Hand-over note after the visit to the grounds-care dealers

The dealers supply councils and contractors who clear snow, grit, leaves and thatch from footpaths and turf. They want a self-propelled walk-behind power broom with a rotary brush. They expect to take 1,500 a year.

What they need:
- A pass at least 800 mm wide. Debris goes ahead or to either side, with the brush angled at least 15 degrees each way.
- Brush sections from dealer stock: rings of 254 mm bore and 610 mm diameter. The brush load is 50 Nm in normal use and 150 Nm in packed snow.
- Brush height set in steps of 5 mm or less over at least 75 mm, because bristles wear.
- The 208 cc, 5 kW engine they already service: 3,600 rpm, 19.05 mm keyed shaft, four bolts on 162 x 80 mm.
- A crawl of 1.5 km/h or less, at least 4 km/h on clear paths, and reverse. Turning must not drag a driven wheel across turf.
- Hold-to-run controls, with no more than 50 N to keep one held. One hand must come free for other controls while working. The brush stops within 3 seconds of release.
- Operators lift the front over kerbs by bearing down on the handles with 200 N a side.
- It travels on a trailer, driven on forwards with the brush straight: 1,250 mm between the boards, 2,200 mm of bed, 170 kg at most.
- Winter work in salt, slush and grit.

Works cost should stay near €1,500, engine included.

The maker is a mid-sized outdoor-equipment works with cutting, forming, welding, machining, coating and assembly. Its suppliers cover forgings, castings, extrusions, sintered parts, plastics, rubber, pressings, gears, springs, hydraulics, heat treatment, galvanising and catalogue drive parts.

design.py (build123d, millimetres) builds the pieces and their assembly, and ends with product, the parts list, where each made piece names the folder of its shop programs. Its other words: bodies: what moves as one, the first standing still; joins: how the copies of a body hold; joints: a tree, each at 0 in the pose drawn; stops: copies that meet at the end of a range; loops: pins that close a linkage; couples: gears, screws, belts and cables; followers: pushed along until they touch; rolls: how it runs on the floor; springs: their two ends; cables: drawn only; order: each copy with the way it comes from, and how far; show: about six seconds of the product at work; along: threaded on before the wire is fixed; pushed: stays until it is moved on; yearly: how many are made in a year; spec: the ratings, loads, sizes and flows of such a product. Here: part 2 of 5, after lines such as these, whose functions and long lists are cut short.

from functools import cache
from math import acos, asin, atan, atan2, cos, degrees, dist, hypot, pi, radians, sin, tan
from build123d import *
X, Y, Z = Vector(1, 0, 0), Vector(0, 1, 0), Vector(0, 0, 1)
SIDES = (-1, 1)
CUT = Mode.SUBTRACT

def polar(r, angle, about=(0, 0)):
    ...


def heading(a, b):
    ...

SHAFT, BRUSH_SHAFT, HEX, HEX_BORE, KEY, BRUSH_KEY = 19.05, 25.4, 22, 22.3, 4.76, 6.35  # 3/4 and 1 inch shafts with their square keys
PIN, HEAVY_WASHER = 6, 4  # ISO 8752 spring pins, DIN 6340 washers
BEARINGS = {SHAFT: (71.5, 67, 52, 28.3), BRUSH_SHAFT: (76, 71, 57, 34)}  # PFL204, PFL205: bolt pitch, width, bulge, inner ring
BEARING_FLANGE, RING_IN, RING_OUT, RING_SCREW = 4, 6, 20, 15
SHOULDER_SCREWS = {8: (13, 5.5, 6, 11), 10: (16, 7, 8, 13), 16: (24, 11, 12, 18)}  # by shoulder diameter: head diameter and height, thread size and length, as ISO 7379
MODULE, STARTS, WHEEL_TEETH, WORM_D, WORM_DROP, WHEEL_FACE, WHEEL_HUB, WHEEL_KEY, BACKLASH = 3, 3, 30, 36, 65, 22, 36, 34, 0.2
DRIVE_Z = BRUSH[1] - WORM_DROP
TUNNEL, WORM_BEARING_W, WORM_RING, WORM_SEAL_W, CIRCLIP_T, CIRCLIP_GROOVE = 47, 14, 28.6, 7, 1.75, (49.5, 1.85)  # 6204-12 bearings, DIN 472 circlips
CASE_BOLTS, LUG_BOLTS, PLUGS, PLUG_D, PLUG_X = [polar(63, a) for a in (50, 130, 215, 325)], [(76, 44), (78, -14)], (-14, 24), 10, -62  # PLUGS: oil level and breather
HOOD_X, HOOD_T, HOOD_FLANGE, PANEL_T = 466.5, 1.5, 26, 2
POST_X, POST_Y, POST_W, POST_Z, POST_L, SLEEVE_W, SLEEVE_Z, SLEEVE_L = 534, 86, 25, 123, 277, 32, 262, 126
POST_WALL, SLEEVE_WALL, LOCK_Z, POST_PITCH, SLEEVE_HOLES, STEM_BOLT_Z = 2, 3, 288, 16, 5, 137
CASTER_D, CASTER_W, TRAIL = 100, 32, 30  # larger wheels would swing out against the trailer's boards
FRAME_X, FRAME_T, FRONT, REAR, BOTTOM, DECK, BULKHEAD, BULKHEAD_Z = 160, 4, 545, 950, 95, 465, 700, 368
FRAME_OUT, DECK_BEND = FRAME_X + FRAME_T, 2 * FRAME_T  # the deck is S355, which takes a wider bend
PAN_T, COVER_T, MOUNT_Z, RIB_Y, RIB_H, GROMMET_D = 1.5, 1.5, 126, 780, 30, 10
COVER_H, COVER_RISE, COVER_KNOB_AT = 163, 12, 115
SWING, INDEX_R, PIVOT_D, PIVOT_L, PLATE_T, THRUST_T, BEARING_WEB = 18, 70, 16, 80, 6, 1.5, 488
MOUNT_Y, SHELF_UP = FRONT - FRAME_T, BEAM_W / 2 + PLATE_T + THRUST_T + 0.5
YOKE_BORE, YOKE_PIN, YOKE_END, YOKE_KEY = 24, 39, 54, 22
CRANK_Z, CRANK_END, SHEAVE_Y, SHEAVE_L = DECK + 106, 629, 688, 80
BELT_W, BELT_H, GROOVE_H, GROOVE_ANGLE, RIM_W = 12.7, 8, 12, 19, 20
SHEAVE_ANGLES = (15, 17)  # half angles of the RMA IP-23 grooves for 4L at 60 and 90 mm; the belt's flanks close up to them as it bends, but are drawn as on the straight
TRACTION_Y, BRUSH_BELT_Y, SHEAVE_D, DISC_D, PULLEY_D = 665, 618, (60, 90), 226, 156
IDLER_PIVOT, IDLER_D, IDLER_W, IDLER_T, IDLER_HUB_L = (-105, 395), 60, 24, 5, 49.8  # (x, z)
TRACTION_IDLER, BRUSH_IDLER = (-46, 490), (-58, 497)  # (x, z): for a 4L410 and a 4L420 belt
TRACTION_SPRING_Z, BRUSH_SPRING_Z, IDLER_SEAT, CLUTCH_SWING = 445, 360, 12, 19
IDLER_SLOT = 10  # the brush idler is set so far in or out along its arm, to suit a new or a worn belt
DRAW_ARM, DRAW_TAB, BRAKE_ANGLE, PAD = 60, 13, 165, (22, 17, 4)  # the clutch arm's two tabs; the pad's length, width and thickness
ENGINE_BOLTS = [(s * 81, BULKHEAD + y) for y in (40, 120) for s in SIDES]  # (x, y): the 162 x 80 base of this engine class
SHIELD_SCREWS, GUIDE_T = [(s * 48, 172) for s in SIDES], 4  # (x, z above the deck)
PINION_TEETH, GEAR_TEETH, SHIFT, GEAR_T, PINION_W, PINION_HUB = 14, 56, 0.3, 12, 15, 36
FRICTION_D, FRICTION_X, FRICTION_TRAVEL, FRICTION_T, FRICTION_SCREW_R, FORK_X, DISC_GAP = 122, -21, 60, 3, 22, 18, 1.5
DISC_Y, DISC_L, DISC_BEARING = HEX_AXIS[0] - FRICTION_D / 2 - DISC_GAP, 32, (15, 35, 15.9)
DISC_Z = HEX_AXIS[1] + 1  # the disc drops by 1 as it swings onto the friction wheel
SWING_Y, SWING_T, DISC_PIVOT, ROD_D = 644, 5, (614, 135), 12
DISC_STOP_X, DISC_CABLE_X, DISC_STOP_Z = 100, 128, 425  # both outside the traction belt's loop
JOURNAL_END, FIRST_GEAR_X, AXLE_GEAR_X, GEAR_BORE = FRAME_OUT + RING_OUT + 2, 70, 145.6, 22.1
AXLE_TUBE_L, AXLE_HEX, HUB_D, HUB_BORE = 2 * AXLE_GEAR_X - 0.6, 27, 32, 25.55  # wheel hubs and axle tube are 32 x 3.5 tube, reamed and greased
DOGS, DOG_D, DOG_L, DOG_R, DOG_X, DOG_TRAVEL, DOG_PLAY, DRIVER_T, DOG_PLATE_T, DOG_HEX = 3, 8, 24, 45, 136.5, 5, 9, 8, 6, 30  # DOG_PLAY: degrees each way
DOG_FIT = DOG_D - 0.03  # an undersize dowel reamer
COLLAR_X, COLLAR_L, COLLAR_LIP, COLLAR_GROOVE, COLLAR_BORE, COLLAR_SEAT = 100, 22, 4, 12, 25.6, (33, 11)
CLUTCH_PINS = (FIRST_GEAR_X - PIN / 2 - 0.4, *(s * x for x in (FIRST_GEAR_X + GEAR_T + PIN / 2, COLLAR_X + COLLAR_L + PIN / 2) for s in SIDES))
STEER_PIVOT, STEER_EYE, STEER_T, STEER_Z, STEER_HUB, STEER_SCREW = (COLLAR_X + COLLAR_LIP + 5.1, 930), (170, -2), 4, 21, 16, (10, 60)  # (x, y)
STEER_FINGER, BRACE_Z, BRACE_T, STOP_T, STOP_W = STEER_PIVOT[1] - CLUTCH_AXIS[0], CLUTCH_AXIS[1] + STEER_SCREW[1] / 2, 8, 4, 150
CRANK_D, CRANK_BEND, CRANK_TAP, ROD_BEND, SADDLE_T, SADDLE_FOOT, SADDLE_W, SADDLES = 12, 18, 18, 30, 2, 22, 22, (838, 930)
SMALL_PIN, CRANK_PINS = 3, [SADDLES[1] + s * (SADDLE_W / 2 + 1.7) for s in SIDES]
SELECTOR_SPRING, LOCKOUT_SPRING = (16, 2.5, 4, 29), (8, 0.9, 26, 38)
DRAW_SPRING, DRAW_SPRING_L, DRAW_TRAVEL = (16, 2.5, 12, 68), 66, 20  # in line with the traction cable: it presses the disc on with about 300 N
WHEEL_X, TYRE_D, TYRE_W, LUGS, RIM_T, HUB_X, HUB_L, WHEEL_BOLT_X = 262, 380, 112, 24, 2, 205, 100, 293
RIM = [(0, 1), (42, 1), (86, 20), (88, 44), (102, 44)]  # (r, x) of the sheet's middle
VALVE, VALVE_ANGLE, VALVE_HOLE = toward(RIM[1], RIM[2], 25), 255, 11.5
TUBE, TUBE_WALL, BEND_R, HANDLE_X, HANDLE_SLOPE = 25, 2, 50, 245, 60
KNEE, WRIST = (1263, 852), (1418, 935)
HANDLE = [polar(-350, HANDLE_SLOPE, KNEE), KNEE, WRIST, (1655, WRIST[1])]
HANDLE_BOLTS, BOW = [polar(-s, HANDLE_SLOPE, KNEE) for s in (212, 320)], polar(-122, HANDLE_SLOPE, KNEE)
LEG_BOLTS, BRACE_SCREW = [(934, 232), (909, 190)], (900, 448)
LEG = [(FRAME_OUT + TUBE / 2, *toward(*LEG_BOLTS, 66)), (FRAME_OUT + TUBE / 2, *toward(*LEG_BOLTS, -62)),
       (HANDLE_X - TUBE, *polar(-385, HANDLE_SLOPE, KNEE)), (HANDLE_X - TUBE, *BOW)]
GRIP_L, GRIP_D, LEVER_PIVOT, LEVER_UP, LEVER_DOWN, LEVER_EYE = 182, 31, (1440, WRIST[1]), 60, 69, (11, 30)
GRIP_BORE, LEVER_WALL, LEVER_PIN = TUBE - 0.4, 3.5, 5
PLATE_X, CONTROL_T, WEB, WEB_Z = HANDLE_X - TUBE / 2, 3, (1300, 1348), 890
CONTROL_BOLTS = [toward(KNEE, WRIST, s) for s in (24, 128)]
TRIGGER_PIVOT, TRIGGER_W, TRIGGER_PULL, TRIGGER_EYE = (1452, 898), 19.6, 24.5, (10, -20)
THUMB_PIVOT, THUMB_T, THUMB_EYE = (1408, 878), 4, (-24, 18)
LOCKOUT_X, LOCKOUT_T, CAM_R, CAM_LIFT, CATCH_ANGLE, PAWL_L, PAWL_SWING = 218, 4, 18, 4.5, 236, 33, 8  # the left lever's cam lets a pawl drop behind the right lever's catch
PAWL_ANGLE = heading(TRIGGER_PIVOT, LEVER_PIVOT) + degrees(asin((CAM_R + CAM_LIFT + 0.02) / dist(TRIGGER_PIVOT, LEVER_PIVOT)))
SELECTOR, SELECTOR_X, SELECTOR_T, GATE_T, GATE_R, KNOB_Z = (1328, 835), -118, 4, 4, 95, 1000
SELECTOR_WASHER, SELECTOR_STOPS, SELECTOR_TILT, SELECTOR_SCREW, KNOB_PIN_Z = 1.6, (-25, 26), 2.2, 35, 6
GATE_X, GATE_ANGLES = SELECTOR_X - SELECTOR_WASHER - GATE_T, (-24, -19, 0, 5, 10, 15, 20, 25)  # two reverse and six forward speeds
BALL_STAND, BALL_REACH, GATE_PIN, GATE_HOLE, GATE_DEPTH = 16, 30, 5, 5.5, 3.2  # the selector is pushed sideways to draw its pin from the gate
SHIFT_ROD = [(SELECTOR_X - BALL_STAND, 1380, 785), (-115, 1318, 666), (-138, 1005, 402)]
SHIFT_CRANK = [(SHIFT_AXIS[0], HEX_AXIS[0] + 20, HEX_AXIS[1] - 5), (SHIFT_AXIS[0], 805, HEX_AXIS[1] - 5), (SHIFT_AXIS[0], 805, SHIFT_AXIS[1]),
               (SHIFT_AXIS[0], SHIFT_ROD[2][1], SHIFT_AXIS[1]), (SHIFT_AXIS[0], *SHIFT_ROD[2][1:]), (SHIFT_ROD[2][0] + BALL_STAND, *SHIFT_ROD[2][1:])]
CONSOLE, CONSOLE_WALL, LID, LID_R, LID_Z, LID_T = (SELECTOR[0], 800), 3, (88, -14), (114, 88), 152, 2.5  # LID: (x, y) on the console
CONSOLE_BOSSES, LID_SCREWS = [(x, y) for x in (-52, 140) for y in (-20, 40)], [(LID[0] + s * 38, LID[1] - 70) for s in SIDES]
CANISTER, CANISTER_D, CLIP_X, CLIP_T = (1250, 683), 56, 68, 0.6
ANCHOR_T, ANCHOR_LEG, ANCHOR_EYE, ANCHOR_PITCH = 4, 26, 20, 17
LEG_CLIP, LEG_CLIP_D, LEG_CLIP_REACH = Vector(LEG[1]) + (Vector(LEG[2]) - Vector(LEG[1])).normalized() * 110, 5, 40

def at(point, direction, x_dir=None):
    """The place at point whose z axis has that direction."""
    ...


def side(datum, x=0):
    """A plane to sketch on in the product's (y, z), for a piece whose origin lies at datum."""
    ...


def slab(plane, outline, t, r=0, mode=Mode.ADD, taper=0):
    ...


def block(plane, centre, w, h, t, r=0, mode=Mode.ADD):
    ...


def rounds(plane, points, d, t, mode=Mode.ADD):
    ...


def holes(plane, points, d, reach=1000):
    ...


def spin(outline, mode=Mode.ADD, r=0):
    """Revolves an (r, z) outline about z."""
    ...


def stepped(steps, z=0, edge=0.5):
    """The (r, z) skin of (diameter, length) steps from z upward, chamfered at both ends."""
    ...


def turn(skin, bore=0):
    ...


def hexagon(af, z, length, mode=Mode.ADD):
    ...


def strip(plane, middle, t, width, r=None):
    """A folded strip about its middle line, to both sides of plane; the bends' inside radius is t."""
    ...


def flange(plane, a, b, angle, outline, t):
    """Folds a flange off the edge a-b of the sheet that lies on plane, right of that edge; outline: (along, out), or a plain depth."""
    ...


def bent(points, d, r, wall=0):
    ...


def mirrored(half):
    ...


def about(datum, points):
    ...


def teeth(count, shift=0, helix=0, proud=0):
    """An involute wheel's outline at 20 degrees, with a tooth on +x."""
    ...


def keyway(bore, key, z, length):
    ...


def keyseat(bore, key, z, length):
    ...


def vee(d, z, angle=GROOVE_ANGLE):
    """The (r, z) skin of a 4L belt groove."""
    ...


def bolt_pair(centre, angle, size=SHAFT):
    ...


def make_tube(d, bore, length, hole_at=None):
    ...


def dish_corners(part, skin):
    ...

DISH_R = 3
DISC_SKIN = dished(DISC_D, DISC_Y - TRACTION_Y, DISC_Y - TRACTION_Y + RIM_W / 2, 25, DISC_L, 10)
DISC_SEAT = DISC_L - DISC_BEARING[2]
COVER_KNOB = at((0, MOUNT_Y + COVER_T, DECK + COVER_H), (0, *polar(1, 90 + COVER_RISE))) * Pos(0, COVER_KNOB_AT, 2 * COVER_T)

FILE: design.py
def make_shield():  # it closes the belt cover's back
    half, low, high, depth = 94, 148, 228, 28
    with BuildPart() as p:
        slab(Plane.XZ, mirrored([(FRAME_X + 2, 1), (half, 140), (half, high)]), COVER_T)
        flange(Plane.XZ, (half, high), (half, low), -90, [(6, depth), (high - low, depth)], COVER_T)
        flange(Plane.XZ, (-half, low), (-half, high), -90, [(0, depth), (high - low - 6, depth)], COVER_T)
        holes(Plane.XZ, SHIELD_SCREWS, 9)
        holes(Plane.XZ, [(0, CRANK_Z - DECK)], 66)
    return p.part

def make_belt_guide():  # its fingers, 4 mm off the brush belt, lift the slack belt out of its sheave
    x, low, high = SHEAVE_D[1] / 2, CRANK_Z - DECK + 2, CRANK_Z - DECK + 18
    top = COVER_H + (COVER_T - 2 * GUIDE_T + (BULKHEAD - MOUNT_Y - 2 * COVER_T - 2 * GUIDE_T) * sin(radians(COVER_RISE))) / cos(radians(COVER_RISE))
    with BuildPart() as p:
        slab(Plane.XZ, mirrored([(20, 150), (34, 130), (34, low), (x, low), (x, 140), (60, 162), (60, top)]), GUIDE_T)
        flange(Plane.XZ, (-12, top), (12, top), 90 + COVER_RISE, 46, GUIDE_T)  # the cover's knob screws into it
        holes(Plane(Pos(0, COVER_T - BULKHEAD, -DECK) * COVER_KNOB), [(0, 0)], 6, 8)
        flange(Plane.XZ, (x, high), (x, low), 90, 84, GUIDE_T)
        flange(Plane.XZ, (-x, low), (-x, high), 90, 84, GUIDE_T)
        holes(Plane.XZ, SHIELD_SCREWS, 9)
    return p.part


SHEAVE_GROOVES = [vee(d, SHEAVE_Y - y, angle) for d, y, angle in zip(SHEAVE_D, (TRACTION_Y, BRUSH_BELT_Y), SHEAVE_ANGLES)]
SHEAVE_SKIN = [(SHEAVE_D[0] / 2 - 0.5, 0), (SHEAVE_D[0] / 2, 0.5), *SHEAVE_GROOVES[0], (SHEAVE_D[0] / 2, SHEAVE_L - RIM_W), (SHEAVE_D[1] / 2, SHEAVE_L - RIM_W),
               *SHEAVE_GROOVES[1], (SHEAVE_D[1] / 2, SHEAVE_L - 0.5), (SHEAVE_D[1] / 2 - 0.5, SHEAVE_L)]


def make_sheave():
    with BuildPart() as p:
        turn(SHEAVE_SKIN, SHAFT)
        keyway(SHAFT, KEY, 0, SHEAVE_L)
    return p.part


IDLER_HUB_SKIN, IDLER_HUB_BORE = stepped([(24, IDLER_HUB_L)]), PIVOT_D + 0.2


def make_turned(skin, bore=0):
    with BuildPart() as p:
        turn(skin, bore)
    return p.part


def make_spring(spring, length):
    outer, wire, *_ = spring
    return make_turned(stepped([(outer, length)], 0, 0), outer - 2 * wire)


def idler_arm(idler, spring_z, slot=0):
    """The spring sits on a tongue at the arm's edge: above the pivot it loads the belt, below it lets the belt go."""
    centre, way, seat = about(IDLER_PIVOT, [idler])[0], heading(IDLER_PIVOT, idler), spring_z - IDLER_PIVOT[1]
    x, z = polar(slot, way, centre)
    with BuildSketch(Plane.XZ) as s:
        Circle(20)
        with Locations((x / 2, z / 2)):
            SlotCenterToCenter(hypot(x, z), 26, rotation=way)
        with Locations((0, seat / 2 + 5 * seat / abs(seat))):
            RectangleRounded(2 * IDLER_SEAT, abs(seat) + 14, 3)
        with Locations((-IDLER_SEAT, seat)):
            RectangleRounded(18, 8, 2)
        Circle(24.2 / 2, mode=CUT)
        with Locations(centre):
            if slot:
                SlotCenterToCenter(2 * slot, 10.5, rotation=way, mode=CUT)
            else:
                Circle(10.5 / 2, mode=CUT)
    return s.sketch


def make_traction_arm():
    with BuildPart() as p:
        extrude(idler_arm(TRACTION_IDLER, TRACTION_SPRING_Z), IDLER_T)
    return p.part


BRAKE = polar(PULLEY_D / 2, BRAKE_ANGLE, (0, DRIVE_Z))  # (x, z)


def make_clutch_arm():  # the eye bolt pulls at its front tab; at rest its rear tab presses the brake pad on the pulley
    draw = [polar(-IDLER_T, CLUTCH_SWING, polar(DRAW_ARM + s * 12, CLUTCH_SWING - 90)) for s in SIDES]
    brake = about(IDLER_PIVOT, [polar(PAD[2] + 2 * IDLER_T, BRAKE_ANGLE, polar(s * PAD[0] / 2, BRAKE_ANGLE + 90, BRAKE)) for s in SIDES])
    with BuildPart() as p:
        extrude(idler_arm(BRUSH_IDLER, BRUSH_SPRING_Z, IDLER_SLOT), IDLER_T)
        block(Plane.XZ, (IDLER_SEAT, draw[0][1] - 6), 8, 16, IDLER_T, mode=CUT)
        slab(Plane.XZ, [(IDLER_SEAT, -38), *draw, *brake, polar(16, BRAKE_ANGLE, brake[1]), (-IDLER_SEAT, -60), (-IDLER_SEAT, -38)], IDLER_T)
        tab = flange(Plane.XZ, *draw, 90, DRAW_TAB + 10 - IDLER_T, IDLER_T)
        holes(tab, [(12, DRAW_TAB - IDLER_T)], 8.6, IDLER_T)
        flange(Plane.XZ, *brake, -90, PAD[1], IDLER_T)
    return p.part


def make_brake_pad():
    with BuildPart() as p:
        block(Plane.XY, (0, 0), *PAD)
    return p.part


def make_disc_bracket():
    half, plane, low = FRAME_X - 0.5 - 2 * SWING_T, Plane((0, SWING_Y + SWING_T - DISC_PIVOT[0], -DISC_PIVOT[1]), X, -Y), DISC_PIVOT[1] - 16
    with BuildPart() as p:
        slab(plane, [(-half, low), (-half, low + 45), (-40, DISC_Z + 20), (DISC_STOP_X - 14, DISC_STOP_Z + 16), (DISC_CABLE_X + 12, DISC_STOP_Z + 16), (half, low + 45), (half, low)], SWING_T)
        flange(plane, (-half, low), (-half, low + 32), 90, 40, SWING_T)
        flange(plane, (half, low + 32), (half, low), 90, 40, SWING_T)
        holes(plane, [(0, low + 75)], 70)
        holes(plane, [(DISC_STOP_X, DISC_STOP_Z)], 9.6)
        holes(plane, [(0, DISC_Z), (DISC_CABLE_X, DISC_STOP_Z)], 8.4)
        holes(Plane.YZ, [(0, 0)], ROD_D + 0.3)
    return p.part


CLIP_GROOVE = (9, 1.15)  # DIN 6799
PIVOT_ROD_SKIN = stepped([(ROD_D, 4), CLIP_GROOVE, (ROD_D, 2 * FRAME_OUT + 0.6), CLIP_GROOVE, (ROD_D, 4)], -FRAME_OUT - 4.3 - CLIP_GROOVE[1])
SPINDLE_BORE, DISC_BORE, DISC_RECESS, DISC_SEAT_D = 8.2, 20, (28, 3), DISC_BEARING[1] + 0.03  # the washer lies in the recess, behind the friction face
SPINDLE_SEAT = DISC_Y - DISC_SEAT - DISC_BEARING[2] - SWING_Y - SWING_T
SPINDLE_SKIN = stepped([(22, SPINDLE_SEAT), (DISC_BEARING[0] + 0.01, DISC_BEARING[2] - 0.3)], 0, 0.3)


def make_friction_disc():
    with BuildPart() as p:
        turn(DISC_SKIN, DISC_BORE)
        fillet(dish_corners(p, DISC_SKIN), DISH_R)
        rounds(Plane.XY.offset(DISC_SEAT), [(0, 0)], DISC_SEAT_D, DISC_L, CUT)
        rounds(Plane.XY.offset(DISC_SEAT), [(0, 0)], DISC_RECESS[0], -DISC_RECESS[1], CUT)
    return p.part


def journals(left, right, ends=(-JOURNAL_END, JOURNAL_END), d=SHAFT):
    return stepped([(d, left - ends[0]), (d + 7, right - left), (d, ends[1] - right)], ends[0], 1)


DRIVE_PINION_X, DRIVE_PINION_PIN = FIRST_GEAR_X - 1.5, 23
HEX_SHAFT_SKIN, CLUTCH_SHAFT_SKIN = journals(-DOG_X, DRIVE_PINION_X), journals(-DOG_X + 0.2, DOG_X - 0.2)
AXLE_SKIN = journals(AXLE_GEAR_X, FRAME_OUT - RING_IN, (1, HUB_X + HUB_L + 2), BRUSH_SHAFT)


def hex_bar(skin, pins, d=PIN, af=HEX):
    with BuildPart() as p:
        turn(skin)
        hexagon(af, skin[0][1], skin[-1][1] - skin[0][1], Mode.INTERSECT)
        holes(Plane.XZ, [(0, z) for z in pins], d)
    return p.part


def make_hex_shaft():
    return hex_bar(HEX_SHAFT_SKIN, [DRIVE_PINION_X + DRIVE_PINION_PIN])


def make_clutch_shaft():
    return hex_bar(CLUTCH_SHAFT_SKIN, CLUTCH_PINS)


def make_axle():
    return hex_bar(AXLE_SKIN, [WHEEL_BOLT_X], 6.2, AXLE_HEX)


FRICTION_HUB_SKIN = stepped([(32, FRICTION_T), (58, FORK_X - 6.2 - FRICTION_T / 2), (36, 12.4), (58, 6)], -FRICTION_T / 2)
FRICTION_PLATE_D, FRICTION_SCREWS = FRICTION_D - 12, [polar(FRICTION_SCREW_R, 30 + a) for a in (0, 120, 240)]


def make_friction_hub():
    with BuildPart() as p:
        turn(FRICTION_HUB_SKIN)
        hexagon(HEX_BORE, -5, 50, CUT)
        holes(Plane.XY, FRICTION_SCREWS, 6, 15)
    return p.part

def make_friction_plate():
    with BuildPart() as p:
        rounds(Plane.XY.offset(-FRICTION_T / 2), [(0, 0)], FRICTION_PLATE_D, FRICTION_T)
        holes(Plane.XY, [(0, 0)], 32.3)
        holes(Plane.XY, FRICTION_SCREWS, 6.6)
    return p.part


def make_friction_tyre():
    r = FRICTION_D / 2
    with BuildPart() as p:
        spin([(r - 14, -5), (r - 2, -5), (r, -3), (r, 3), (r - 2, 5), (r - 14, 5)])
        add(make_friction_plate(), mode=CUT)
    return p.part

def pinion_skin(hub):
    return stepped([(MODULE * (PINION_TEETH + 2 + 2 * SHIFT), PINION_W), hub], 0, 0)


DOG_PINION_X = FRAME_OUT - RING_IN - 0.2
DRIVE_HUB, DOG_HUB, DOG_BORE = (PINION_HUB, 16), (34, DOG_PINION_X - DOG_X - PINION_W), 22.2  # the hubs' diameter and length


def make_pinion(hub, bore):
    with BuildPart() as p:
        extrude(teeth(PINION_TEETH, SHIFT), PINION_W, dir=Z)
        rounds(Plane.XY.offset(PINION_W), [(0, 0)], *hub)
        holes(Plane.XY, [(0, 0)], bore)
    return p.part


def make_drive_pinion():
    with BuildPart() as p:
        add(make_pinion(DRIVE_HUB, SHAFT))
        holes(Plane.XZ, [(0, DRIVE_PINION_PIN)], PIN)
    return p.part


@cache
def make_dog_pinion():
    with BuildPart() as p:
        add(make_pinion(DOG_HUB, DOG_BORE))
        for angle in range(30, 360, 60):
            block(Plane((0, 0, PINION_W), Vector(polar(1, angle))), (DOG_HEX / 2 + 2, 0), 4, 20, DOG_HUB[1], mode=CUT)
    return p.part


DOG_PINS = [polar(DOG_R, 360 * k / DOGS) for k in range(DOGS)]
COLLAR_SKIN = stepped([(58, COLLAR_LIP), (40, COLLAR_GROOVE), (2 * (DOG_R + DOG_D), COLLAR_L - COLLAR_LIP - COLLAR_GROOVE)])


def make_dog_plate(bore=DOG_HEX + 0.1):
    with BuildPart() as p:
        with BuildSketch():
            Circle(DOG_R + 11)
            with PolarLocations(0, 2 * DOGS):
                SlotArc(Edge.make_three_point_arc(*(polar(DOG_R, s * DOG_PLAY) for s in (-1, 0, 1))), DOG_D + 1, mode=CUT)
        extrude(amount=DOG_PLATE_T)
        hexagon(bore, 0, DOG_PLATE_T, CUT)
    return p.part


def make_dog_driver(bore=GEAR_BORE):
    with BuildPart() as p:
        slab(Plane.XY, [polar(DOG_R + 22, 360 * k / DOGS) for k in range(DOGS)], DRIVER_T, 11)
        holes(Plane.XY, DOG_PINS, DOG_D + 0.3)
        hexagon(bore, 0, DRIVER_T, CUT)
    return p.part


def make_dog_collar():
    with BuildPart() as p:
        turn(COLLAR_SKIN, COLLAR_BORE)
        rounds(Plane.XY, [(0, 0)], *COLLAR_SEAT, CUT)
        holes(Plane.XY, DOG_PINS, DOG_FIT)
    return p.part


GEAR_WINDOW, GEAR_WINDOWS = 34, [polar(47, 60 * k) for k in range(6)]


def make_gear(bore=GEAR_BORE):
    with BuildPart() as p:
        extrude(teeth(GEAR_TEETH, -SHIFT), GEAR_T, dir=Z)
        holes(Plane.XY, GEAR_WINDOWS, GEAR_WINDOW)
        hexagon(bore, 0, GEAR_T, CUT)
    return p.part


STEER_HUB_SKIN, STEER_HUB_BORE = stepped([(STEER_HUB, STEER_SCREW[1] - 0.2)], 0.1 - STEER_SCREW[1] / 2), STEER_SCREW[0] + 0.1


def make_steer_finger():  # with the crank it makes a fork round the collar's neck
    with BuildPart() as p:
        slab(Plane.XY, [(-3, -STEER_FINGER), (4, -STEER_FINGER), (4, -68), (11, 0), (-11, 0), (-3, -42)], STEER_T)
        rounds(Plane.XY, [(0, -STEER_FINGER)], 10, STEER_T)
        rounds(Plane.XY, [(0, 0)], STEER_HUB + 10, STEER_T)
        holes(Plane.XY, [(0, 0)], STEER_HUB + 0.2)
    return p.part


def make_steer_crank():
    x, y = STEER_EYE
    with BuildPart() as p:
        add(make_steer_finger())
        slab(Plane.XY, [(9, y - 6), (x, y - 6), (x, y + 6), (6, 11), (9, 0)], STEER_T)
        rounds(Plane.XY, [STEER_EYE], 12, STEER_T)
        holes(Plane.XY, [STEER_EYE], 4)
    return p.part


def make_shift_crank():
    with BuildPart() as p:
        path = about(SHIFT_CRANK[2], SHIFT_CRANK)
        bent(path, CRANK_D, CRANK_BEND)
        rounds(Plane(path[-1], Y, X), [(0, 0)], 8, CRANK_TAP, CUT)
        rounds(Plane(path[-1], Y, X), [(0, 0)], 6.8, CRANK_TAP + 2.5, CUT)
        holes(Plane.YZ, [(y - SHIFT_CRANK[2][1], 0) for y in CRANK_PINS], SMALL_PIN, CRANK_D)
    return p.part


def rod_path():
    a, b, c = map(Vector, SHIFT_ROD)
    return [tuple(v) for v in ((a - b).normalized() * ((a - b).length - BALL_REACH + 14), Vector(), (c - b).normalized() * ((c - b).length - BALL_REACH + 14))]


def make_shift_rod():
    with BuildPart() as p:
        bent(rod_path(), 8, ROD_BEND)
    return p.part


# ---- Wheels ----
def rim_section(middle=RIM):
    with BuildSketch(Plane.XZ) as s:
        with BuildLine():
            FilletPolyline(*middle, radius=7)
        trace(line_width=RIM_T)
    return s.sketch


VALVE_PLANE = Plane((VALVE[0], 0, VALVE[1]), Y, Vector(RIM[1][1] - RIM[2][1], 0, RIM[2][0] - RIM[1][0]))


def make_rim_half(valve):
    with BuildPart() as p:
        revolve(rim_section(), Axis.Z)
        holes(Plane.XY, [(0, 0)], HUB_D + 0.2)
        if valve:
            holes(VALVE_PLANE, [(0, 0)], VALVE_HOLE, 4)  # TR412 snap-in valve
    return p.part


def make_wheel_hub():
    return make_tube(HUB_D, HUB_BORE, HUB_L, WHEEL_BOLT_X - HUB_X)


def make_tyre():
    r, w = TYRE_D / 2, TYRE_W / 2
    half = [(87.1, 26), (88.3, 39), (95, 43), (104, 43), (122, w), (158, w), (r - 13, w - 12), (r - 11, 16)]
    with BuildPart() as p:
        spin([*half, *((q, -x) for q, x in half[::-1]), (120, -34), (160, -34), (160, 34), (120, 34)])
        lugs = []
        for k in range(2 * LUGS):
            s, plane = SIDES[k % 2], Plane((0, 0, 0), Vector(polar(1, 180 * k / LUGS)), Vector(polar(1, 180 * k / LUGS - 90))).offset(-9)
            outline = [(r - 18, -6 * s), (r - 0.25, -6 * s), (r - 2, (w - 6) * s), (r - 16, (w + 1) * s), (r - 30, (w - 4) * s)]
            lugs.append(Solid.extrude(Face(Wire.make_polygon([plane.from_local_coords(q) for q in outline])), plane.z_dir * 18))
        add(lugs)
    return p.part


# ---- Handles and controls ----
LOWER_HANDLE = about((0, *BOW), [*((-x, y, z) for x, y, z in LEG), *LEG[::-1]])
UPPER_HANDLE = about((0, *WRIST), [(0, *q) for q in HANDLE])


def make_lower_handle():
    with BuildPart() as p:
        bent(LOWER_HANDLE, TUBE, BEND_R, TUBE_WALL)
        holes(side(BOW), HANDLE_BOLTS + LEG_BOLTS, 8.5)
        holes(side(BOW), [(LEG_CLIP.Y, LEG_CLIP.Z)], LEG_CLIP_D)
    return p.part


def make_upper_handle():
    with BuildPart() as p:
        bent(UPPER_HANDLE, TUBE, BEND_R, TUBE_WALL)
        holes(side(WRIST), HANDLE_BOLTS, 8.5)
        holes(side(WRIST), CONTROL_BOLTS, 6.5)
        holes(side(WRIST), [LEVER_PIVOT], 8.2)
    return p.part


def make_handle_brace():
    length, jog = dist(BRACE_SCREW, HANDLE_BOLTS[1]), HANDLE_X - 1.5 * TUBE - FRAME_OUT - 2
    with BuildPart() as p:
        strip(Plane.XZ, [(-13, 2), (62, 2), (length - 32, jog), (length + 13, jog)], 4, 25)
        holes(Plane.XY, [(0, 0), (length, 0)], 9)
    return p.part


def make_cable_anchor():
    with BuildPart() as p:
        strip(Plane.XZ, [(-12, ANCHOR_T / 2), (ANCHOR_LEG, ANCHOR_T / 2), (ANCHOR_LEG, ANCHOR_EYE + 8)], ANCHOR_T, 3 * ANCHOR_PITCH)
        holes(Plane.XY, [(0, 0)], 9)
        holes(Plane.YZ, [(y, ANCHOR_EYE) for y in (-ANCHOR_PITCH, 0, ANCHOR_PITCH)], 6.6)
    return p.part


def make_control_plate():
    half, t, datum = PLATE_X - 2 * CONTROL_T, CONTROL_T, (CONSOLE[0], WEB_Z)
    web, top, (front, rear) = Plane((0, -CONSOLE[0], -t)), WEB_Z - 2 * t, CONTROL_BOLTS
    ends = [-(WEB_Z - SELECTOR[1]) * tan(radians(a)) - s * 12.3 for a, s in zip(SELECTOR_STOPS, SIDES)]  # the slot's ends stop the selector
    lean = SELECTOR_X + SELECTOR_T + 2.5  # and its side the selector's tilt
    edge = [(175, 1268), (200, WEB[0]), (half, WEB[0]), (half, WEB[1]), (200, WEB[1]), (175, 1390)]
    cheek = [(WEB[0] - 4, top), polar(16, 160, front), polar(17, 250, front), (WEB[1], top - 22), polar(18, 280, THUMB_PIVOT), polar(17, -40, TRIGGER_PIVOT), polar(16, 45, TRIGGER_PIVOT),
             (1416, 899), polar(14, 40, rear), polar(15, 130, rear), (WEB[1] + 6, WEB_Z + 6), (WEB[1] + 6, top)]
    with BuildPart() as p:
        slab(web, mirrored(edge), t)
        flange(web, (-half, WEB[0]), (-half, WEB[1]), -90, 1, t)
        flange(web, (half, WEB[1]), (half, WEB[0]), -90, 1, t)
        for x in (-PLATE_X, PLATE_X - t):
            slab(side(datum, x), cheek, t)
        block(web, (GATE_X + GATE_T / 2, SELECTOR[0]), GATE_T, 92, t, mode=CUT)
        slab(web, [(x, SELECTOR[0] + y) for x, y in ((GATE_X + 1, ends[0]), (lean + 0.4, ends[0]), (lean, 12), (lean, -12), (lean + 0.4, ends[1]), (GATE_X + 1, ends[1]))], t, mode=CUT)
        holes(side(datum), [*CONTROL_BOLTS, THUMB_PIVOT], 6.6)
        holes(side(datum), [TRIGGER_PIVOT], 8.3)
        holes(web, [(x, CONSOLE[0] + y) for x, y in CONSOLE_BOSSES], 5.5, 5)
    return p.part


def make_gate():
    with BuildPart() as p:
        slab(Plane.YZ, [(-16, -16), (16, -16), *(polar(GATE_R + 10, 90 + a) for a in (-31, -10, 10, 32))], GATE_T, 6)
        holes(Plane.YZ, [(0, 0)], 8.2)
        holes(Plane.YZ, [polar(GATE_R, 90 + a) for a in GATE_ANGLES], GATE_HOLE)
    return p.part


KNOB_SOCKET = 26


def make_selector():
    (y, z), top = about(SELECTOR, [SHIFT_ROD[0][1:]])[0], KNOB_Z - SELECTOR[1]
    with BuildPart() as p:
        with BuildSketch(Plane.YZ):
            Polygon((-13, 0), (13, 0), (8, top), (6.24, top), (6, top + KNOB_SOCKET), (-6, top + KNOB_SOCKET), (-6.24, top), (-8, top), align=None)
            with Locations((y / 2, z / 2)):
                SlotCenterToCenter(hypot(y, z), 26, rotation=heading((0, 0), (y, z)))
        extrude(amount=SELECTOR_T)
        holes(Plane.YZ, [(0, 0), (y, z)], 8.4)
        holes(Plane.YZ, [(0, GATE_R)], GATE_PIN)
        holes(Plane.YZ, [(0, top + KNOB_PIN_Z)], SMALL_PIN)
    return p.part


KNOB_H, KNOB_R = 42, 21


def knob_moulding():
    with BuildPart() as p:
        spin([(0, 0), (11, 0), (14, 22), (KNOB_R, KNOB_H), (KNOB_R - 2.5, KNOB_H), (11.6, 22), (9.5, 3), (0, 3)])
        slab(Plane.XY.offset(3), [(-4, -8), (4, -8), (4, 8), (-4, 8)], KNOB_SOCKET - 3, 2, taper=0.7)
        block(Plane.XY, (0, 0), SELECTOR_T - 0.06, 12, KNOB_SOCKET, mode=CUT)
        slab(Plane.XY, [(u * (SELECTOR_T / 2 + 0.2), v * 6.23) for u, v in ((-1, -1), (1, -1), (1, 1), (-1, 1))], KNOB_SOCKET - 3, mode=CUT, taper=0.56)  # lead-in
    return p.part


def make_knob():
    with BuildPart() as p:
        add(knob_moulding())
        rounds(Plane.YZ.offset(-5), [(0, KNOB_PIN_Z)], SMALL_PIN, KNOB_R, CUT)
    return p.part


def make_knob_cap():
    with BuildPart() as p:
        spin([(0, 10), (10, 9), (17.5, 5.5), (KNOB_R - 0.02, 1.5), (KNOB_R, 0), (KNOB_R - 2.55, 0), (17.75, -2), (16.8, -2), (16.4, 3.2), (9.4, 6.6), (0, 7.5)])  # the tongue centres it for welding
    return p.part


def make_grip():
    with BuildPart() as p:
        spin([(GRIP_BORE / 2, -GRIP_L), (GRIP_D / 2 - 1, -GRIP_L), (GRIP_D / 2 + 0.7, -4), (20, -1), (20, 1), (15, 4), (0, 4), (0, 0), (GRIP_BORE / 2, 0)])
    return p.part


def lever_under():
    """What lies below the lever's rim."""
    with BuildPart() as p:
        slab(Plane.YZ.offset(-80), [(-90, 40), (-26, 40), (-22, 4), (-8, -13), (10, -11), (34, 30), (150, 38), (210, 38), (210, -70), (-90, -70)], 160)
    return p.part


def lever_body(wall=0):
    """The lever's outside, or with wall the room in it; it is drawn pressed down, along +y."""
    rows = [(-26, 17, 46), (0, 17, 52), (26, 17, 52), (40, 13.5, 52), (156, 12.5, 52)]  # y, half width, top
    with BuildPart() as p:
        for y, half, top in rows:
            with BuildSketch(Plane.XZ.offset(wall * (y < 0) - y)) as s:
                Polygon((wall - half, -20), (half - wall, -20), (half - wall - 1.3, top - wall), (wall - half + 1.3, top - wall), align=None)
                fillet(s.vertices().group_by(Axis.Y)[-1], 8 - wall)
        loft(ruled=True)
        split(bisect_by=Plane((0, 150 - wall, 52), z_dir=(0, -1, -0.05)))
    return p.part


def lever_moulding():
    with BuildPart() as p:
        add(lever_body())
        for y in range(62, 142, 10):
            slab(Plane.XY.offset(51), [(-5, y - 2), (5, y - 2), (5, y + 2), (-5, y + 2)], 2.2, 1.5, taper=10)
        add(lever_body(LEVER_WALL), mode=CUT)
        add(lever_under(), mode=CUT)
    return p.part


def make_lever():
    with BuildPart() as p:
        add(lever_moulding())
        holes(Plane.YZ, [(0, 0)], 8.2)
        holes(Plane.YZ, [LEVER_EYE], LEVER_PIN)
    return p.part


def lever_plate(r, lobe):
    """A plate that is pinned to a lever: a disc with a lobe, and an arm to the cable's pin."""
    with BuildPart() as p:
        slab(Plane.YZ, lobe, LOCKOUT_T)
        slab(Plane.YZ, [polar(d, heading((0, 0), LEVER_EYE) + s * 90, q) for d, s, q in ((12, 1, (0, 0)), (12, -1, (0, 0)), (7, -1, LEVER_EYE), (7, 1, LEVER_EYE))], LOCKOUT_T)
        rounds(Plane.YZ, [(0, 0)], 2 * r, LOCKOUT_T)
        rounds(Plane.YZ, [LEVER_EYE], 14, LOCKOUT_T)
        holes(Plane.YZ, [(0, 0)], 8.2)
        holes(Plane.YZ, [LEVER_EYE], LEVER_PIN)
    return p.part


def make_lockout_cam():  # its nose holds the pawls out of the catch while the traction lever is up
    top, nose = PAWL_ANGLE + 90 - LEVER_UP, 12
    reach = CAM_R + CAM_LIFT - nose
    flank = degrees(acos((CAM_R - nose) / reach))
    with BuildPart() as p:
        add(lever_plate(CAM_R, [polar(r, top + s * flank, q) for r, s, q in ((CAM_R, 1, (0, 0)), (CAM_R, -1, (0, 0)), (nose, -1, polar(reach, top)), (nose, 1, polar(reach, top)))]))
        rounds(Plane.YZ, [polar(reach, top)], 2 * nose, LOCKOUT_T)
        holes(Plane.YZ, [(0, 0)], 8.2)
    return p.part


def make_lockout_catch():  # one ratchet tooth
    root, tip = CAM_R - 0.5, CAM_R + CAM_LIFT - 1
    return lever_plate(root, [(0, 0), polar(root, CATCH_ANGLE - 40), polar(tip, CATCH_ANGLE - 7), polar(tip, CATCH_ANGLE)])


PAWL_TAIL, PAWL_TAIL_W, HOOK = TRIGGER_PIVOT[1] - THUMB_PIVOT[1], 13, 3.5  # HOOK: from the spring's end to the middle of its eye


def make_pawl():
    tip = polar(PAWL_L, PAWL_ANGLE)
    with BuildPart() as p:
        slab(Plane.YZ, [(0, 0), tip, polar(7, PAWL_ANGLE + 95, tip), polar(9, PAWL_ANGLE + 90)], LOCKOUT_T)
        block(Plane.YZ, (0, -PAWL_TAIL / 2 - 3.5), PAWL_TAIL_W, PAWL_TAIL + 7, LOCKOUT_T, 5)
        rounds(Plane.YZ, [(0, 0)], 20, LOCKOUT_T)
        holes(Plane.YZ, [(0, 0)], ROD_D + 0.2)
        holes(Plane.YZ, [(0, -PAWL_TAIL)], 6.4)
    return p.part


def make_lockout_spring():  # its eyes hang on two bolts
    with BuildPart() as p:
        add(make_spring(LOCKOUT_SPRING, LOCKOUT_SPRING_L))
        holes(Plane.XZ, [(0, HOOK), (0, LOCKOUT_SPRING_L - HOOK)], 6.05)
    return p.part


TRIGGER_SCREW, LOCKOUT_TAP, LOCKOUT_SPRING_L = 25, 14, TRIGGER_PIVOT[0] - THUMB_PIVOT[0] + 2 * HOOK
LOCKOUT_HALF = PLATE_X + TRIGGER_W + 0.4 - TRIGGER_SCREW


def make_lockout_rod():  # it turns on the triggers' screws
    with BuildPart() as p:
        turn(stepped([(ROD_D, 2 * LOCKOUT_HALF)], -LOCKOUT_HALF, 0))
        for s in SIDES:
            rounds(Plane.XY.offset(s * LOCKOUT_HALF), [(0, 0)], 6, -s * LOCKOUT_TAP, CUT)
            rounds(Plane.XY.offset(s * LOCKOUT_HALF), [(0, 0)], 5, -s * (LOCKOUT_TAP + 2.5), CUT)
    return p.part


TRIGGER = [(-15, 24.5), (-15, -8), (-1, -27), (16, -27), (18, -5), (45, -13), (64, -40), (72, -36), (54, 0), (12, 12), (-4, 24.5)]


def make_trigger():
    with BuildPart() as p:
        slab(Plane.XY, TRIGGER, 2, 3, taper=1)
        slab(Plane.XY, [(5, -2), (44, -15), (64, -43), (67, -41), (46, -11.5), (6, 1.5)], TRIGGER_W / 2, taper=1)
        spin([(0, 0), (7.6, 0), (7.3, TRIGGER_W / 2), (0, TRIGGER_W / 2)])
        spin([(0, 0), (4.1, 0), (4.22, TRIGGER_W / 2), (0, TRIGGER_W / 2)], CUT)
        mirror(about=Plane.XY)
        holes(Plane.XY, [TRIGGER_EYE], 3)
    return p.part


def make_thumb_lever():
    with BuildPart() as p:
        slab(Plane.YZ, [(-32, 17), (-23, 26), (0, 12), (54, 9), (66, 42), (78, 20), (66, -8), (4, -12), (-10, -8)], THUMB_T)
        flange(Plane.YZ, (66, 42), (78, 20), 90, 22, THUMB_T)
        holes(Plane.YZ, [(0, 0)], 8.3)
        holes(Plane.YZ, [THUMB_EYE], 4)
    return p.part

def console_body(wall=0):
    """The console's outside, or with wall the room in it."""
    rows = [(-6, 226, -150, 94), (82, 222, -124, 90), (122, 216, -76, 88), (140, 206, -50, 85), (146, 190, -36, 79)]  # z, half width, front, rear
    with BuildPart() as p:
        for k, (z, half, front, rear) in enumerate(rows):
            half, front, rear = half - wall, front + wall, rear - wall
            with BuildSketch(Plane.XY.offset(z - wall * (-1, 0.4, 0.7, 0.9, 1)[k])) as s:
                with BuildLine():
                    Polyline((-half, front + 32), (-half, rear), (half, rear), (half, front + 32))
                    ThreePointArc((half, front + 32), (0, front), (-half, front + 32))
                make_face()
                fillet(s.vertices(), 26 - wall)
        loft(ruled=True)
        for z, grow in ((4, 17), (LID_Z - wall, 0)):
            with BuildSketch(Plane.XY.offset(z)), Locations((LID[0], LID[1] - 0.8 * grow)):
                Ellipse(LID_R[0] + grow / 6 - wall, LID_R[1] + grow - wall)
        loft()
        for x, y, w, r in ((SELECTOR_X + 2, 8, 34, 100), (-176, 12, 22, 92)):  # the humps over the selector and beside it
            with BuildSketch(Plane.XY) as s:
                Polygon((x - w - 4 + wall, 50), (x - w + 6 + wall, r - wall), (x + w - 6 - wall, r - wall), (x + w + 4 - wall, 50), align=None)
                fillet(s.vertices().group_by(Axis.Y)[-1], 14 - wall)
            add(Pos(0, y, 70) * Solid.revolve(s.face().rotate(Axis.X, 46), 120, Axis.X))
        with Locations(*((x, y, WEB_Z - CONSOLE[1] + CONSOLE_WALL - wall) for x, y in CONSOLE_BOSSES)):
            Cone(6.5 + wall, 8.5 + wall, 70, align=(Align.CENTER, Align.CENTER, Align.MIN), mode=CUT)
        if wall:
            with Locations(*((x, y, LID_Z - 12) for x, y in LID_SCREWS)):
                Cone(4.2, 4.5, 12, align=(Align.CENTER, Align.CENTER, Align.MIN), mode=CUT)
    return p.part


def console_under():
    """What lies below the console's rim; its four wells reach down through it."""
    with BuildPart() as p:
        slab(Plane.YZ.offset(-300), [(-220, 0), (-88, 0), (-36, 92), (120, 128), (200, 128), (200, -70), (-220, -70)], 600)
        block(Plane.XY.offset(80), (44, 10), 228, 96, 60, mode=CUT)
    return p.part


def console_notch():
    with BuildPart() as p:
        slab(Plane.XY.offset(128), [(95, -116), (105, -116), (105, -94), (95, -94)], 40, taper=-1.5)
    return p.part


def console_slot():
    with BuildPart() as p:
        block(Plane.XY.offset(110), (SELECTOR_X + SELECTOR_T / 2, 0), 18, 136, 64, 4)
    return p.part


def make_console():
    with BuildPart() as p:
        add(console_body())
        add([console_body(CONSOLE_WALL), console_under()], mode=CUT)
        add([console_slot(), console_notch()], mode=CUT)
        holes(Plane.XY.offset(LID_Z), LID_SCREWS, 3.4, 13)
        holes(Plane.XY, CONSOLE_BOSSES, 5.5)
    return p.part


def make_lid():
    with BuildPart() as p:
        with BuildSketch():
            Ellipse(*LID_R)
        extrude(amount=LID_T)
        holes(Plane.XY, about(LID, LID_SCREWS), 4.5)
    return p.part


# ---- Bought parts ----
HEXAGONS = {5: (8, 3.5, 6.2), 6: (10, 4, 7), 7.94: (12.7, 5.2, 9), 8: (13, 5.3, 9.2), 10: (16, 6.4, 11.4), 12: (18, 7.5, 14.4)}  # across flats, head height, lock nut height


@cache
def make_bolt(d, length):
    with BuildPart() as p:
        hexagon(HEXAGONS[d][0], 0, HEXAGONS[d][1])
        turn(stepped([(d, length)], -length, 0))
    return p.part


@cache
def make_nut(d):
    af, _, height = HEXAGONS[d]
    with BuildPart() as p:
        hexagon(af, 0, 0.74 * height)
        spin([(0, 0), (0.47 * af, 0), (0.47 * af, 0.8 * height), (0.4 * af, height), (0, height)])
        holes(Plane.XY, [(0, 0)], d)
    return p.part


def make_plain_nut(d, height):
    with BuildPart() as p:
        hexagon(HEXAGONS[d][0], 0, height)
        holes(Plane.XY, [(0, 0)], d)
    return p.part


def make_round(steps, z=0, bore=0):
    """Pins, washers, bushes, seals and round-headed screws."""
    return make_turned(stepped(steps, z, 0), bore)


def make_shoulder_screw(d, length):
    head, height, size, tip = SHOULDER_SCREWS[d]
    with BuildPart() as p:
        turn(stepped([(size, tip), (d - 0.03, length), (head, height)], -length - tip))
        hexagon(d / 2, 0.25 * d, d, CUT)
    return p.part


def make_tapping_screw(d, length):
    return make_turned([(0.1 * d, -length), (d / 2, 0.8 * d - length), (d / 2, 0), (0.95 * d, 0), (0.95 * d, 0.48 * d), (0.63 * d, 0.83 * d)])


def make_rivet():
    grip = HOOD_T + PANEL_T
    return make_turned([(1.8, -grip - 2), (3.5, -grip), (2, -grip), (2, 0), (3.5, 0), (1.8, 2)])


def make_button_screw(length):
    with BuildPart() as p:
        turn([(4, -length), (4, 0), (7, 0), (7, 0.7), (6.35, 1.8), (2.9, 4.4)])
        hexagon(5, 1.8, 3, CUT)
    return p.part


EYE_R, EYE_BOLT_L = 9, 100


def make_eye_bolt():
    with BuildPart() as p:
        rounds(Plane.XZ.offset(-4.5), [(0, -EYE_R)], 2 * EYE_R, 9)
        turn(stepped([(8, EYE_BOLT_L - 6)], 6 - EYE_R, 0))
        holes(Plane.XZ, [(0, -EYE_R)], 8)
    return p.part


def make_circlip():
    with BuildPart() as p:
        rounds(Plane.XY, [(0, 0)], CIRCLIP_GROOVE[0], CIRCLIP_T)
        holes(Plane.XY, [(1, 0)], CIRCLIP_GROOVE[0] - 6.8)
        block(Plane.XY, (TUNNEL / 2, 0), 10, 12, CIRCLIP_T, mode=CUT)
    return p.part


def make_plug(head):
    with BuildPart() as p:
        turn(stepped([(PLUG_D, 9.5)], -9, 0))
        hexagon(12, 0.5, head)
    return p.part


def make_cover_knob():
    with BuildPart() as p:
        turn([(3, -10), (3, 0), (10, 0), (8, 12), (12, 22), (8, 26)])
        for k in range(3):
            block(Plane((0, 0, 15), Vector(polar(1, 120 * k))), (12, 0), 24, 12, 9, 5)
    return p.part


def make_cable_clip():
    with BuildPart() as p:
        turn(stepped([(LEG_CLIP_D + 0.1, 36), (7, LEG_CLIP_REACH - 20)], -22, 0))
        rounds(Plane.XZ.offset(-4), [(0, LEG_CLIP_REACH)], 16, 8)
        holes(Plane.XZ, [(0, LEG_CLIP_REACH)], 9)
    return p.part


DRAW_HEAD = -DRAW_SPRING_L - 1.6
DRAW_EYE = DRAW_HEAD + 76.5


def make_draw_pin():
    with BuildPart() as p:
        turn(stepped([(14, 3), (8, 80)], DRAW_HEAD - 3))
        holes(Plane.XZ, [(0, DRAW_EYE)], 2)
    return p.part


def make_clip():
    with BuildPart() as p:
        turn(stepped([(18.5, 1.1)], 0, 0), CLIP_GROOVE[0])
        block(Plane.XY, (10, 0), 20, 7.6, 1.1, mode=CUT)
    return p.part


def make_key(bore, key, length):
    with BuildPart() as p:
        with BuildSketch(Plane.YZ.offset((bore - key) / 2)):
            SlotOverall(length, key, rotation=90)
        extrude(amount=key)
    return p.part


@cache
def make_bearing_housing(size):
    pitch, width, bulge, ring = BEARINGS[size]
    with BuildPart() as p:
        with BuildSketch():
            with Locations(*bolt_pair((0, 0), 0, size)):
                Circle(10)
            Circle(width / 2)
            make_hull()
        extrude(amount=BEARING_FLANGE)
        spin([(0, -4.5), (bulge / 2 - 4, -4.5), (bulge / 2, 0), (bulge / 2, BEARING_FLANGE), (bulge / 2 - 4, BEARING_FLANGE + 4.5), (0, BEARING_FLANGE + 4.5)])
        holes(Plane.XY, [(0, 0)], ring + 0.2)
        rounds(Plane.XY.offset(-1.1), [(0, 0)], ring + 10.2, 6.2, CUT)
        holes(Plane.XY, bolt_pair((0, 0), 0, size), 9)
    return p.part


def make_bearing_ring(size):
    d = BEARINGS[size][3]
    with BuildPart() as p:
        turn(stepped([(d, RING_IN - 1), (d + 10, 6), (d, RING_OUT - 5)], -RING_IN), size + 0.02)
        rounds(Plane.XZ, [(0, RING_SCREW)], 6, -30, CUT)
    return p.part


def make_yoke(keyed):
    with BuildPart() as p:
        turn(stepped([(40, YOKE_END - 20)], 20, 1))
        for x in (-18.5, 12.5):
            block(Plane.YZ.offset(x), (0, 11), 14, 36, 6, 6.9)
        rounds(Plane.XY.offset(YOKE_BORE), [(0, 0)], SHAFT + 0.02, YOKE_END, CUT)
        holes(Plane.YZ, [(0, 0)], 8.1)
        if keyed:
            keyway(SHAFT, KEY + 0.08, YOKE_BORE, YOKE_END)  # D10, so that it slides
        else:
            holes(Plane.YZ, [(0, YOKE_PIN)], PIN)
    return p.part


def make_spider():
    with BuildPart() as p:
        Sphere(9)
        for plane in (Plane.XY, Plane.YZ):
            rounds(plane.offset(-18), [(0, 0)], 8, 36)
            rounds(plane.offset(-12.4), [(0, 0)], 10, 24.8)
    return p.part


def make_belt(wheels):
    """A 4L belt round (x, z, diameter) wheels, anticlockwise; one with a negative diameter bears on its back."""
    wheels = [((x, z - CRANK_Z), d / 2 - BELT_H / 2) for x, z, d in wheels]
    after = wheels[1:] + wheels[:1]
    normals = [heading(a, b) - degrees(acos((ra - rb) / dist(a, b))) for (a, ra), (b, rb) in zip(wheels, after)]
    with BuildLine(Plane.XZ) as path:
        for k, ((a, ra), (b, rb)) in enumerate(zip(wheels, after)):
            run = Line(polar(ra, normals[k], a), polar(rb, normals[k], b))
            TangentArc(run @ 1, polar(rb, normals[(k + 1) % len(wheels)], b), tangent=run % 1)
    inner = BELT_W / 2 - BELT_H * tan(radians(GROOVE_ANGLE))
    (x, z), (u, w) = polar(wheels[0][1], normals[0], wheels[0][0]), polar(1, normals[0])
    with BuildPart() as p:
        with BuildSketch(Plane((x, 0, z), (u, 0, w), (-w, 0, u))):
            Polygon((-BELT_H / 2, -inner), (BELT_H / 2, -BELT_W / 2), (BELT_H / 2, BELT_W / 2), (-BELT_H / 2, inner), align=None)
        sweep(path=path.line)
    return p.part


def make_caster_stem():
    with BuildPart() as p:
        spin([(0, -8), (27, -8), (27, -4), (20, 0), (10.3, 0), (10.3, 45), (0, 45)])
        holes(Plane.XZ, [(0, STEM_BOLT_Z - POST_Z)], 6.6)
    return p.part


def make_caster_fork():
    drop, half = POST_Z - CASTER_D / 2, CASTER_W / 2 + 2
    with BuildPart() as p:
        spin([(0, -17), (31, -17), (30, -10), (28, -8.1), (0, -8.1)])
        for x in (-half - 3, half):
            slab(Plane.YZ.offset(x), [(-24, -12), (28, -12), (TRAIL + 16, -45), (TRAIL + 13, -drop - 12), (TRAIL - 11, -drop - 12), (16, -42), (-22, -26)], 3, 6)
        rounds(Plane.YZ.offset(-half - 6), [(TRAIL, -drop)], 10, 2 * half + 12)
    return p.part


def make_caster_wheel():
    r, w = CASTER_D / 2, CASTER_W / 2
    half = [(5.05, w + 1.8), (13, w + 1.8), (14, 4), (r - 20, 4), (r - 18, w), (r - 6, w), (r - 1.5, w - 6), (r, 3)]
    with BuildPart() as p:
        spin([*half, *((q, -x) for q, x in half[::-1])])
    return p.part


def make_post_cap():
    with BuildPart() as p:
        slab(Plane.XY, [polar(POST_W / 2 ** 0.5, 45 + 90 * k) for k in range(4)], 5, 3, taper=20)
        block(Plane.XY.offset(-12), (0, 0), POST_W - 2 * POST_WALL + 0.08, POST_W - 2 * POST_WALL + 0.08, 12, 2)
    return p.part


BAIL_HEAD, BAIL_TIP = 22.5, -23


def make_wire_lock_pin():
    with BuildPart() as p:
        turn(stepped([(6.35, 45), (11, 5)], -25))
        holes(Plane.YZ, [(0, BAIL_HEAD)], 2.5)
    return p.part


def make_bail():  # its free end, a loop that springs over the pin's tip, is drawn straight
    with BuildPart() as p:
        bent([(-5.6, 0, BAIL_HEAD), (38, 0, BAIL_HEAD), (38, 0, BAIL_TIP), (3.2, 0, BAIL_TIP)], 2.4, 5)
        for x in (-6.6, 5.6):
            rounds(Plane.YZ.offset(x), [(0, BAIL_HEAD)], 4, 1)
    return p.part


def make_canister():
    with BuildPart() as p:
        turn(stepped([(CANISTER_D + 3, 22), (CANISTER_D, 228)], -125, 4))
        rounds(Plane.XY.offset(-120), [(0, 0)], CANISTER_D - 4, 240, CUT)
    return p.part


def make_p_clip(d):
    with BuildPart() as p:
        rounds(Plane.XY.offset(-8), [(0, 0)], d + 2 * CLIP_T, 16)
        block(Plane.XY.offset(-8), (d / 2 + 13.5, CLIP_T), 27, 2 * CLIP_T, 16)
        holes(Plane.XY, [(0, 0)], d)
        holes(Plane.XZ, [(d / 2 + CLIP_TAB, 0)], 6.6)
    return p.part


CLIP_TAB = (dist(BOW, CANISTER) - TUBE / 2 - CANISTER_D / 2) / 2


def make_ball_stud():
    with BuildPart() as p:
        Sphere(6.5)
        turn(stepped([(8, 15), (11, 4), (6, BALL_STAND - 4)], -BALL_STAND - 15, 0))
    return p.part


def make_ball_socket():
    with BuildPart() as p:
        rounds(Plane.XY.offset(-2.5), [(0, 0)], 20, 5)
        rounds(Plane.YZ.offset(9), [(0, 0)], 12, BALL_REACH - 9)
        rounds(Plane.YZ.offset(BALL_REACH - 17), [(0, 0)], 8, 17, CUT)
        Sphere(6.6, mode=CUT)
    return p.part


# The engine stands on the deck behind the bulkhead; its sizes count from there.
CYLINDER = Plane((0, 78, CRANK_Z - DECK), Y, Vector(cos(radians(22)), 0, sin(radians(22))))
STARTER, FILLER = Plane((-40, 216, 156), (0.3, 0, 1), (-1, 0, 0.3)), (-31, 90)


def tapered(rows, r):
    """A loft through (z, x0, x1, y0, y1) rectangles with round corners."""
    for z, x0, x1, y0, y1 in rows:
        with BuildSketch(Plane.XY.offset(z)) as s, Locations(((x0 + x1) / 2, (y0 + y1) / 2)):
            RectangleRounded(x1 - x0, y1 - y0, r)
        yield s.sketch.face()


def make_crankcase():
    axis = (0, CRANK_Z - DECK)
    with BuildPart() as p:
        slab(Plane.XZ.offset(-140), [(-66, 6), (66, 6), (70, 190), (-88, 190), (-88, 70), (-66, 50)], 140, 10)
        for s in SIDES:
            block(Plane.XY, (s * 76, 78), 42, 120, 14, 6)
        rounds(Plane.XZ, [axis], 62, 9)
        block(CYLINDER.offset(60), (0, 0), 66, 66, 170, 14)
        for z in range(92, 190, 12):
            block(CYLINDER.offset(z), (0, 0), 92, 96, 4, 12)
        block(CYLINDER.offset(196), (0, 0), 86, 90, 46, 16)
        for y in (34, 84):
            slab(Plane.XZ.offset(-y - 22), [(-88, 150), (-104, 196), (-104, 226), (-60, 226), (-50, 180)], 22, 4)
        block(Plane.YZ.offset(-108), (70, 166), 56, 16, 20, 2)  # the oil guard
        rounds(Plane.XZ.offset(-30), [axis], 25.1, 40, CUT)
        rounds(Plane.XZ.offset(-16), SHIELD_SCREWS, 8, 16, CUT)
        holes(Plane.XY, about((0, BULKHEAD), ENGINE_BOLTS), 9, 14)
    return p.part


CRANK_KEY, CRANK_THREAD = 44, 7.94  # the 3/4 inch shaft is tapped 5/16-24 UNF


def make_crankshaft():
    length = SHEAVE_Y - CRANK_END
    with BuildPart() as p:
        turn(stepped([(25, 40), (SHAFT, length)], -40))
        keyseat(SHAFT, KEY, length / 2, CRANK_KEY)
        rounds(Plane.XY.offset(length - 26), [(0, 0)], CRANK_THREAD, 26, CUT)
    return p.part


def make_fan_shroud():
    with BuildPart() as p:
        add(at((0, 140, CRANK_Z - DECK), Y) * make_turned([(98, 0), (104, 14), (104, 58), (92, 74), (80, 76), (76, 106), (60, 116)]))
        slab(Plane.XZ.offset(-205), [(-116, 60), (-116, 150), (-92, 205), (80, 225), (170, 225), (180, 140), (60, 30)], 65, 14)
        rounds(STARTER, [(0, 0)], 17, 56)
    return p.part


def make_starter_grip():
    with BuildPart() as p:
        slab(Plane.XY.offset(-9), [(-7, 0), (7, 0), (9, 36), (30, 36), (32, 50), (0, 60), (-32, 50), (-30, 36), (-9, 36)], 18, 4)
    return p.part


def make_tank():
    with BuildPart() as p:
        loft(list(tapered([(226, -104, 50, 28, 185), (240, -116, 70, -6, 202), (262, -118, 74, -10, 206), (322, -110, 56, -4, 192), (338, -96, 40, 14, 176), (343, -70, 14, 44, 146)], 24)), ruled=True)
        block(Plane((-22, 98, 268), (1, 0, 0.19), (-0.19, 0, 1)), (0, 0), 206, 224, 4, 26)
        rounds(Plane.XY.offset(338), [FILLER], 66, 22)
    return p.part


def make_filler_cap():
    with BuildPart() as p:
        spin([(0, 0), (42, 0), (42, 16), (36, 23), (0, 25)])
        rounds(Plane.XY, [polar(41, 30 * k) for k in range(12)], 10, 15)
    return p.part
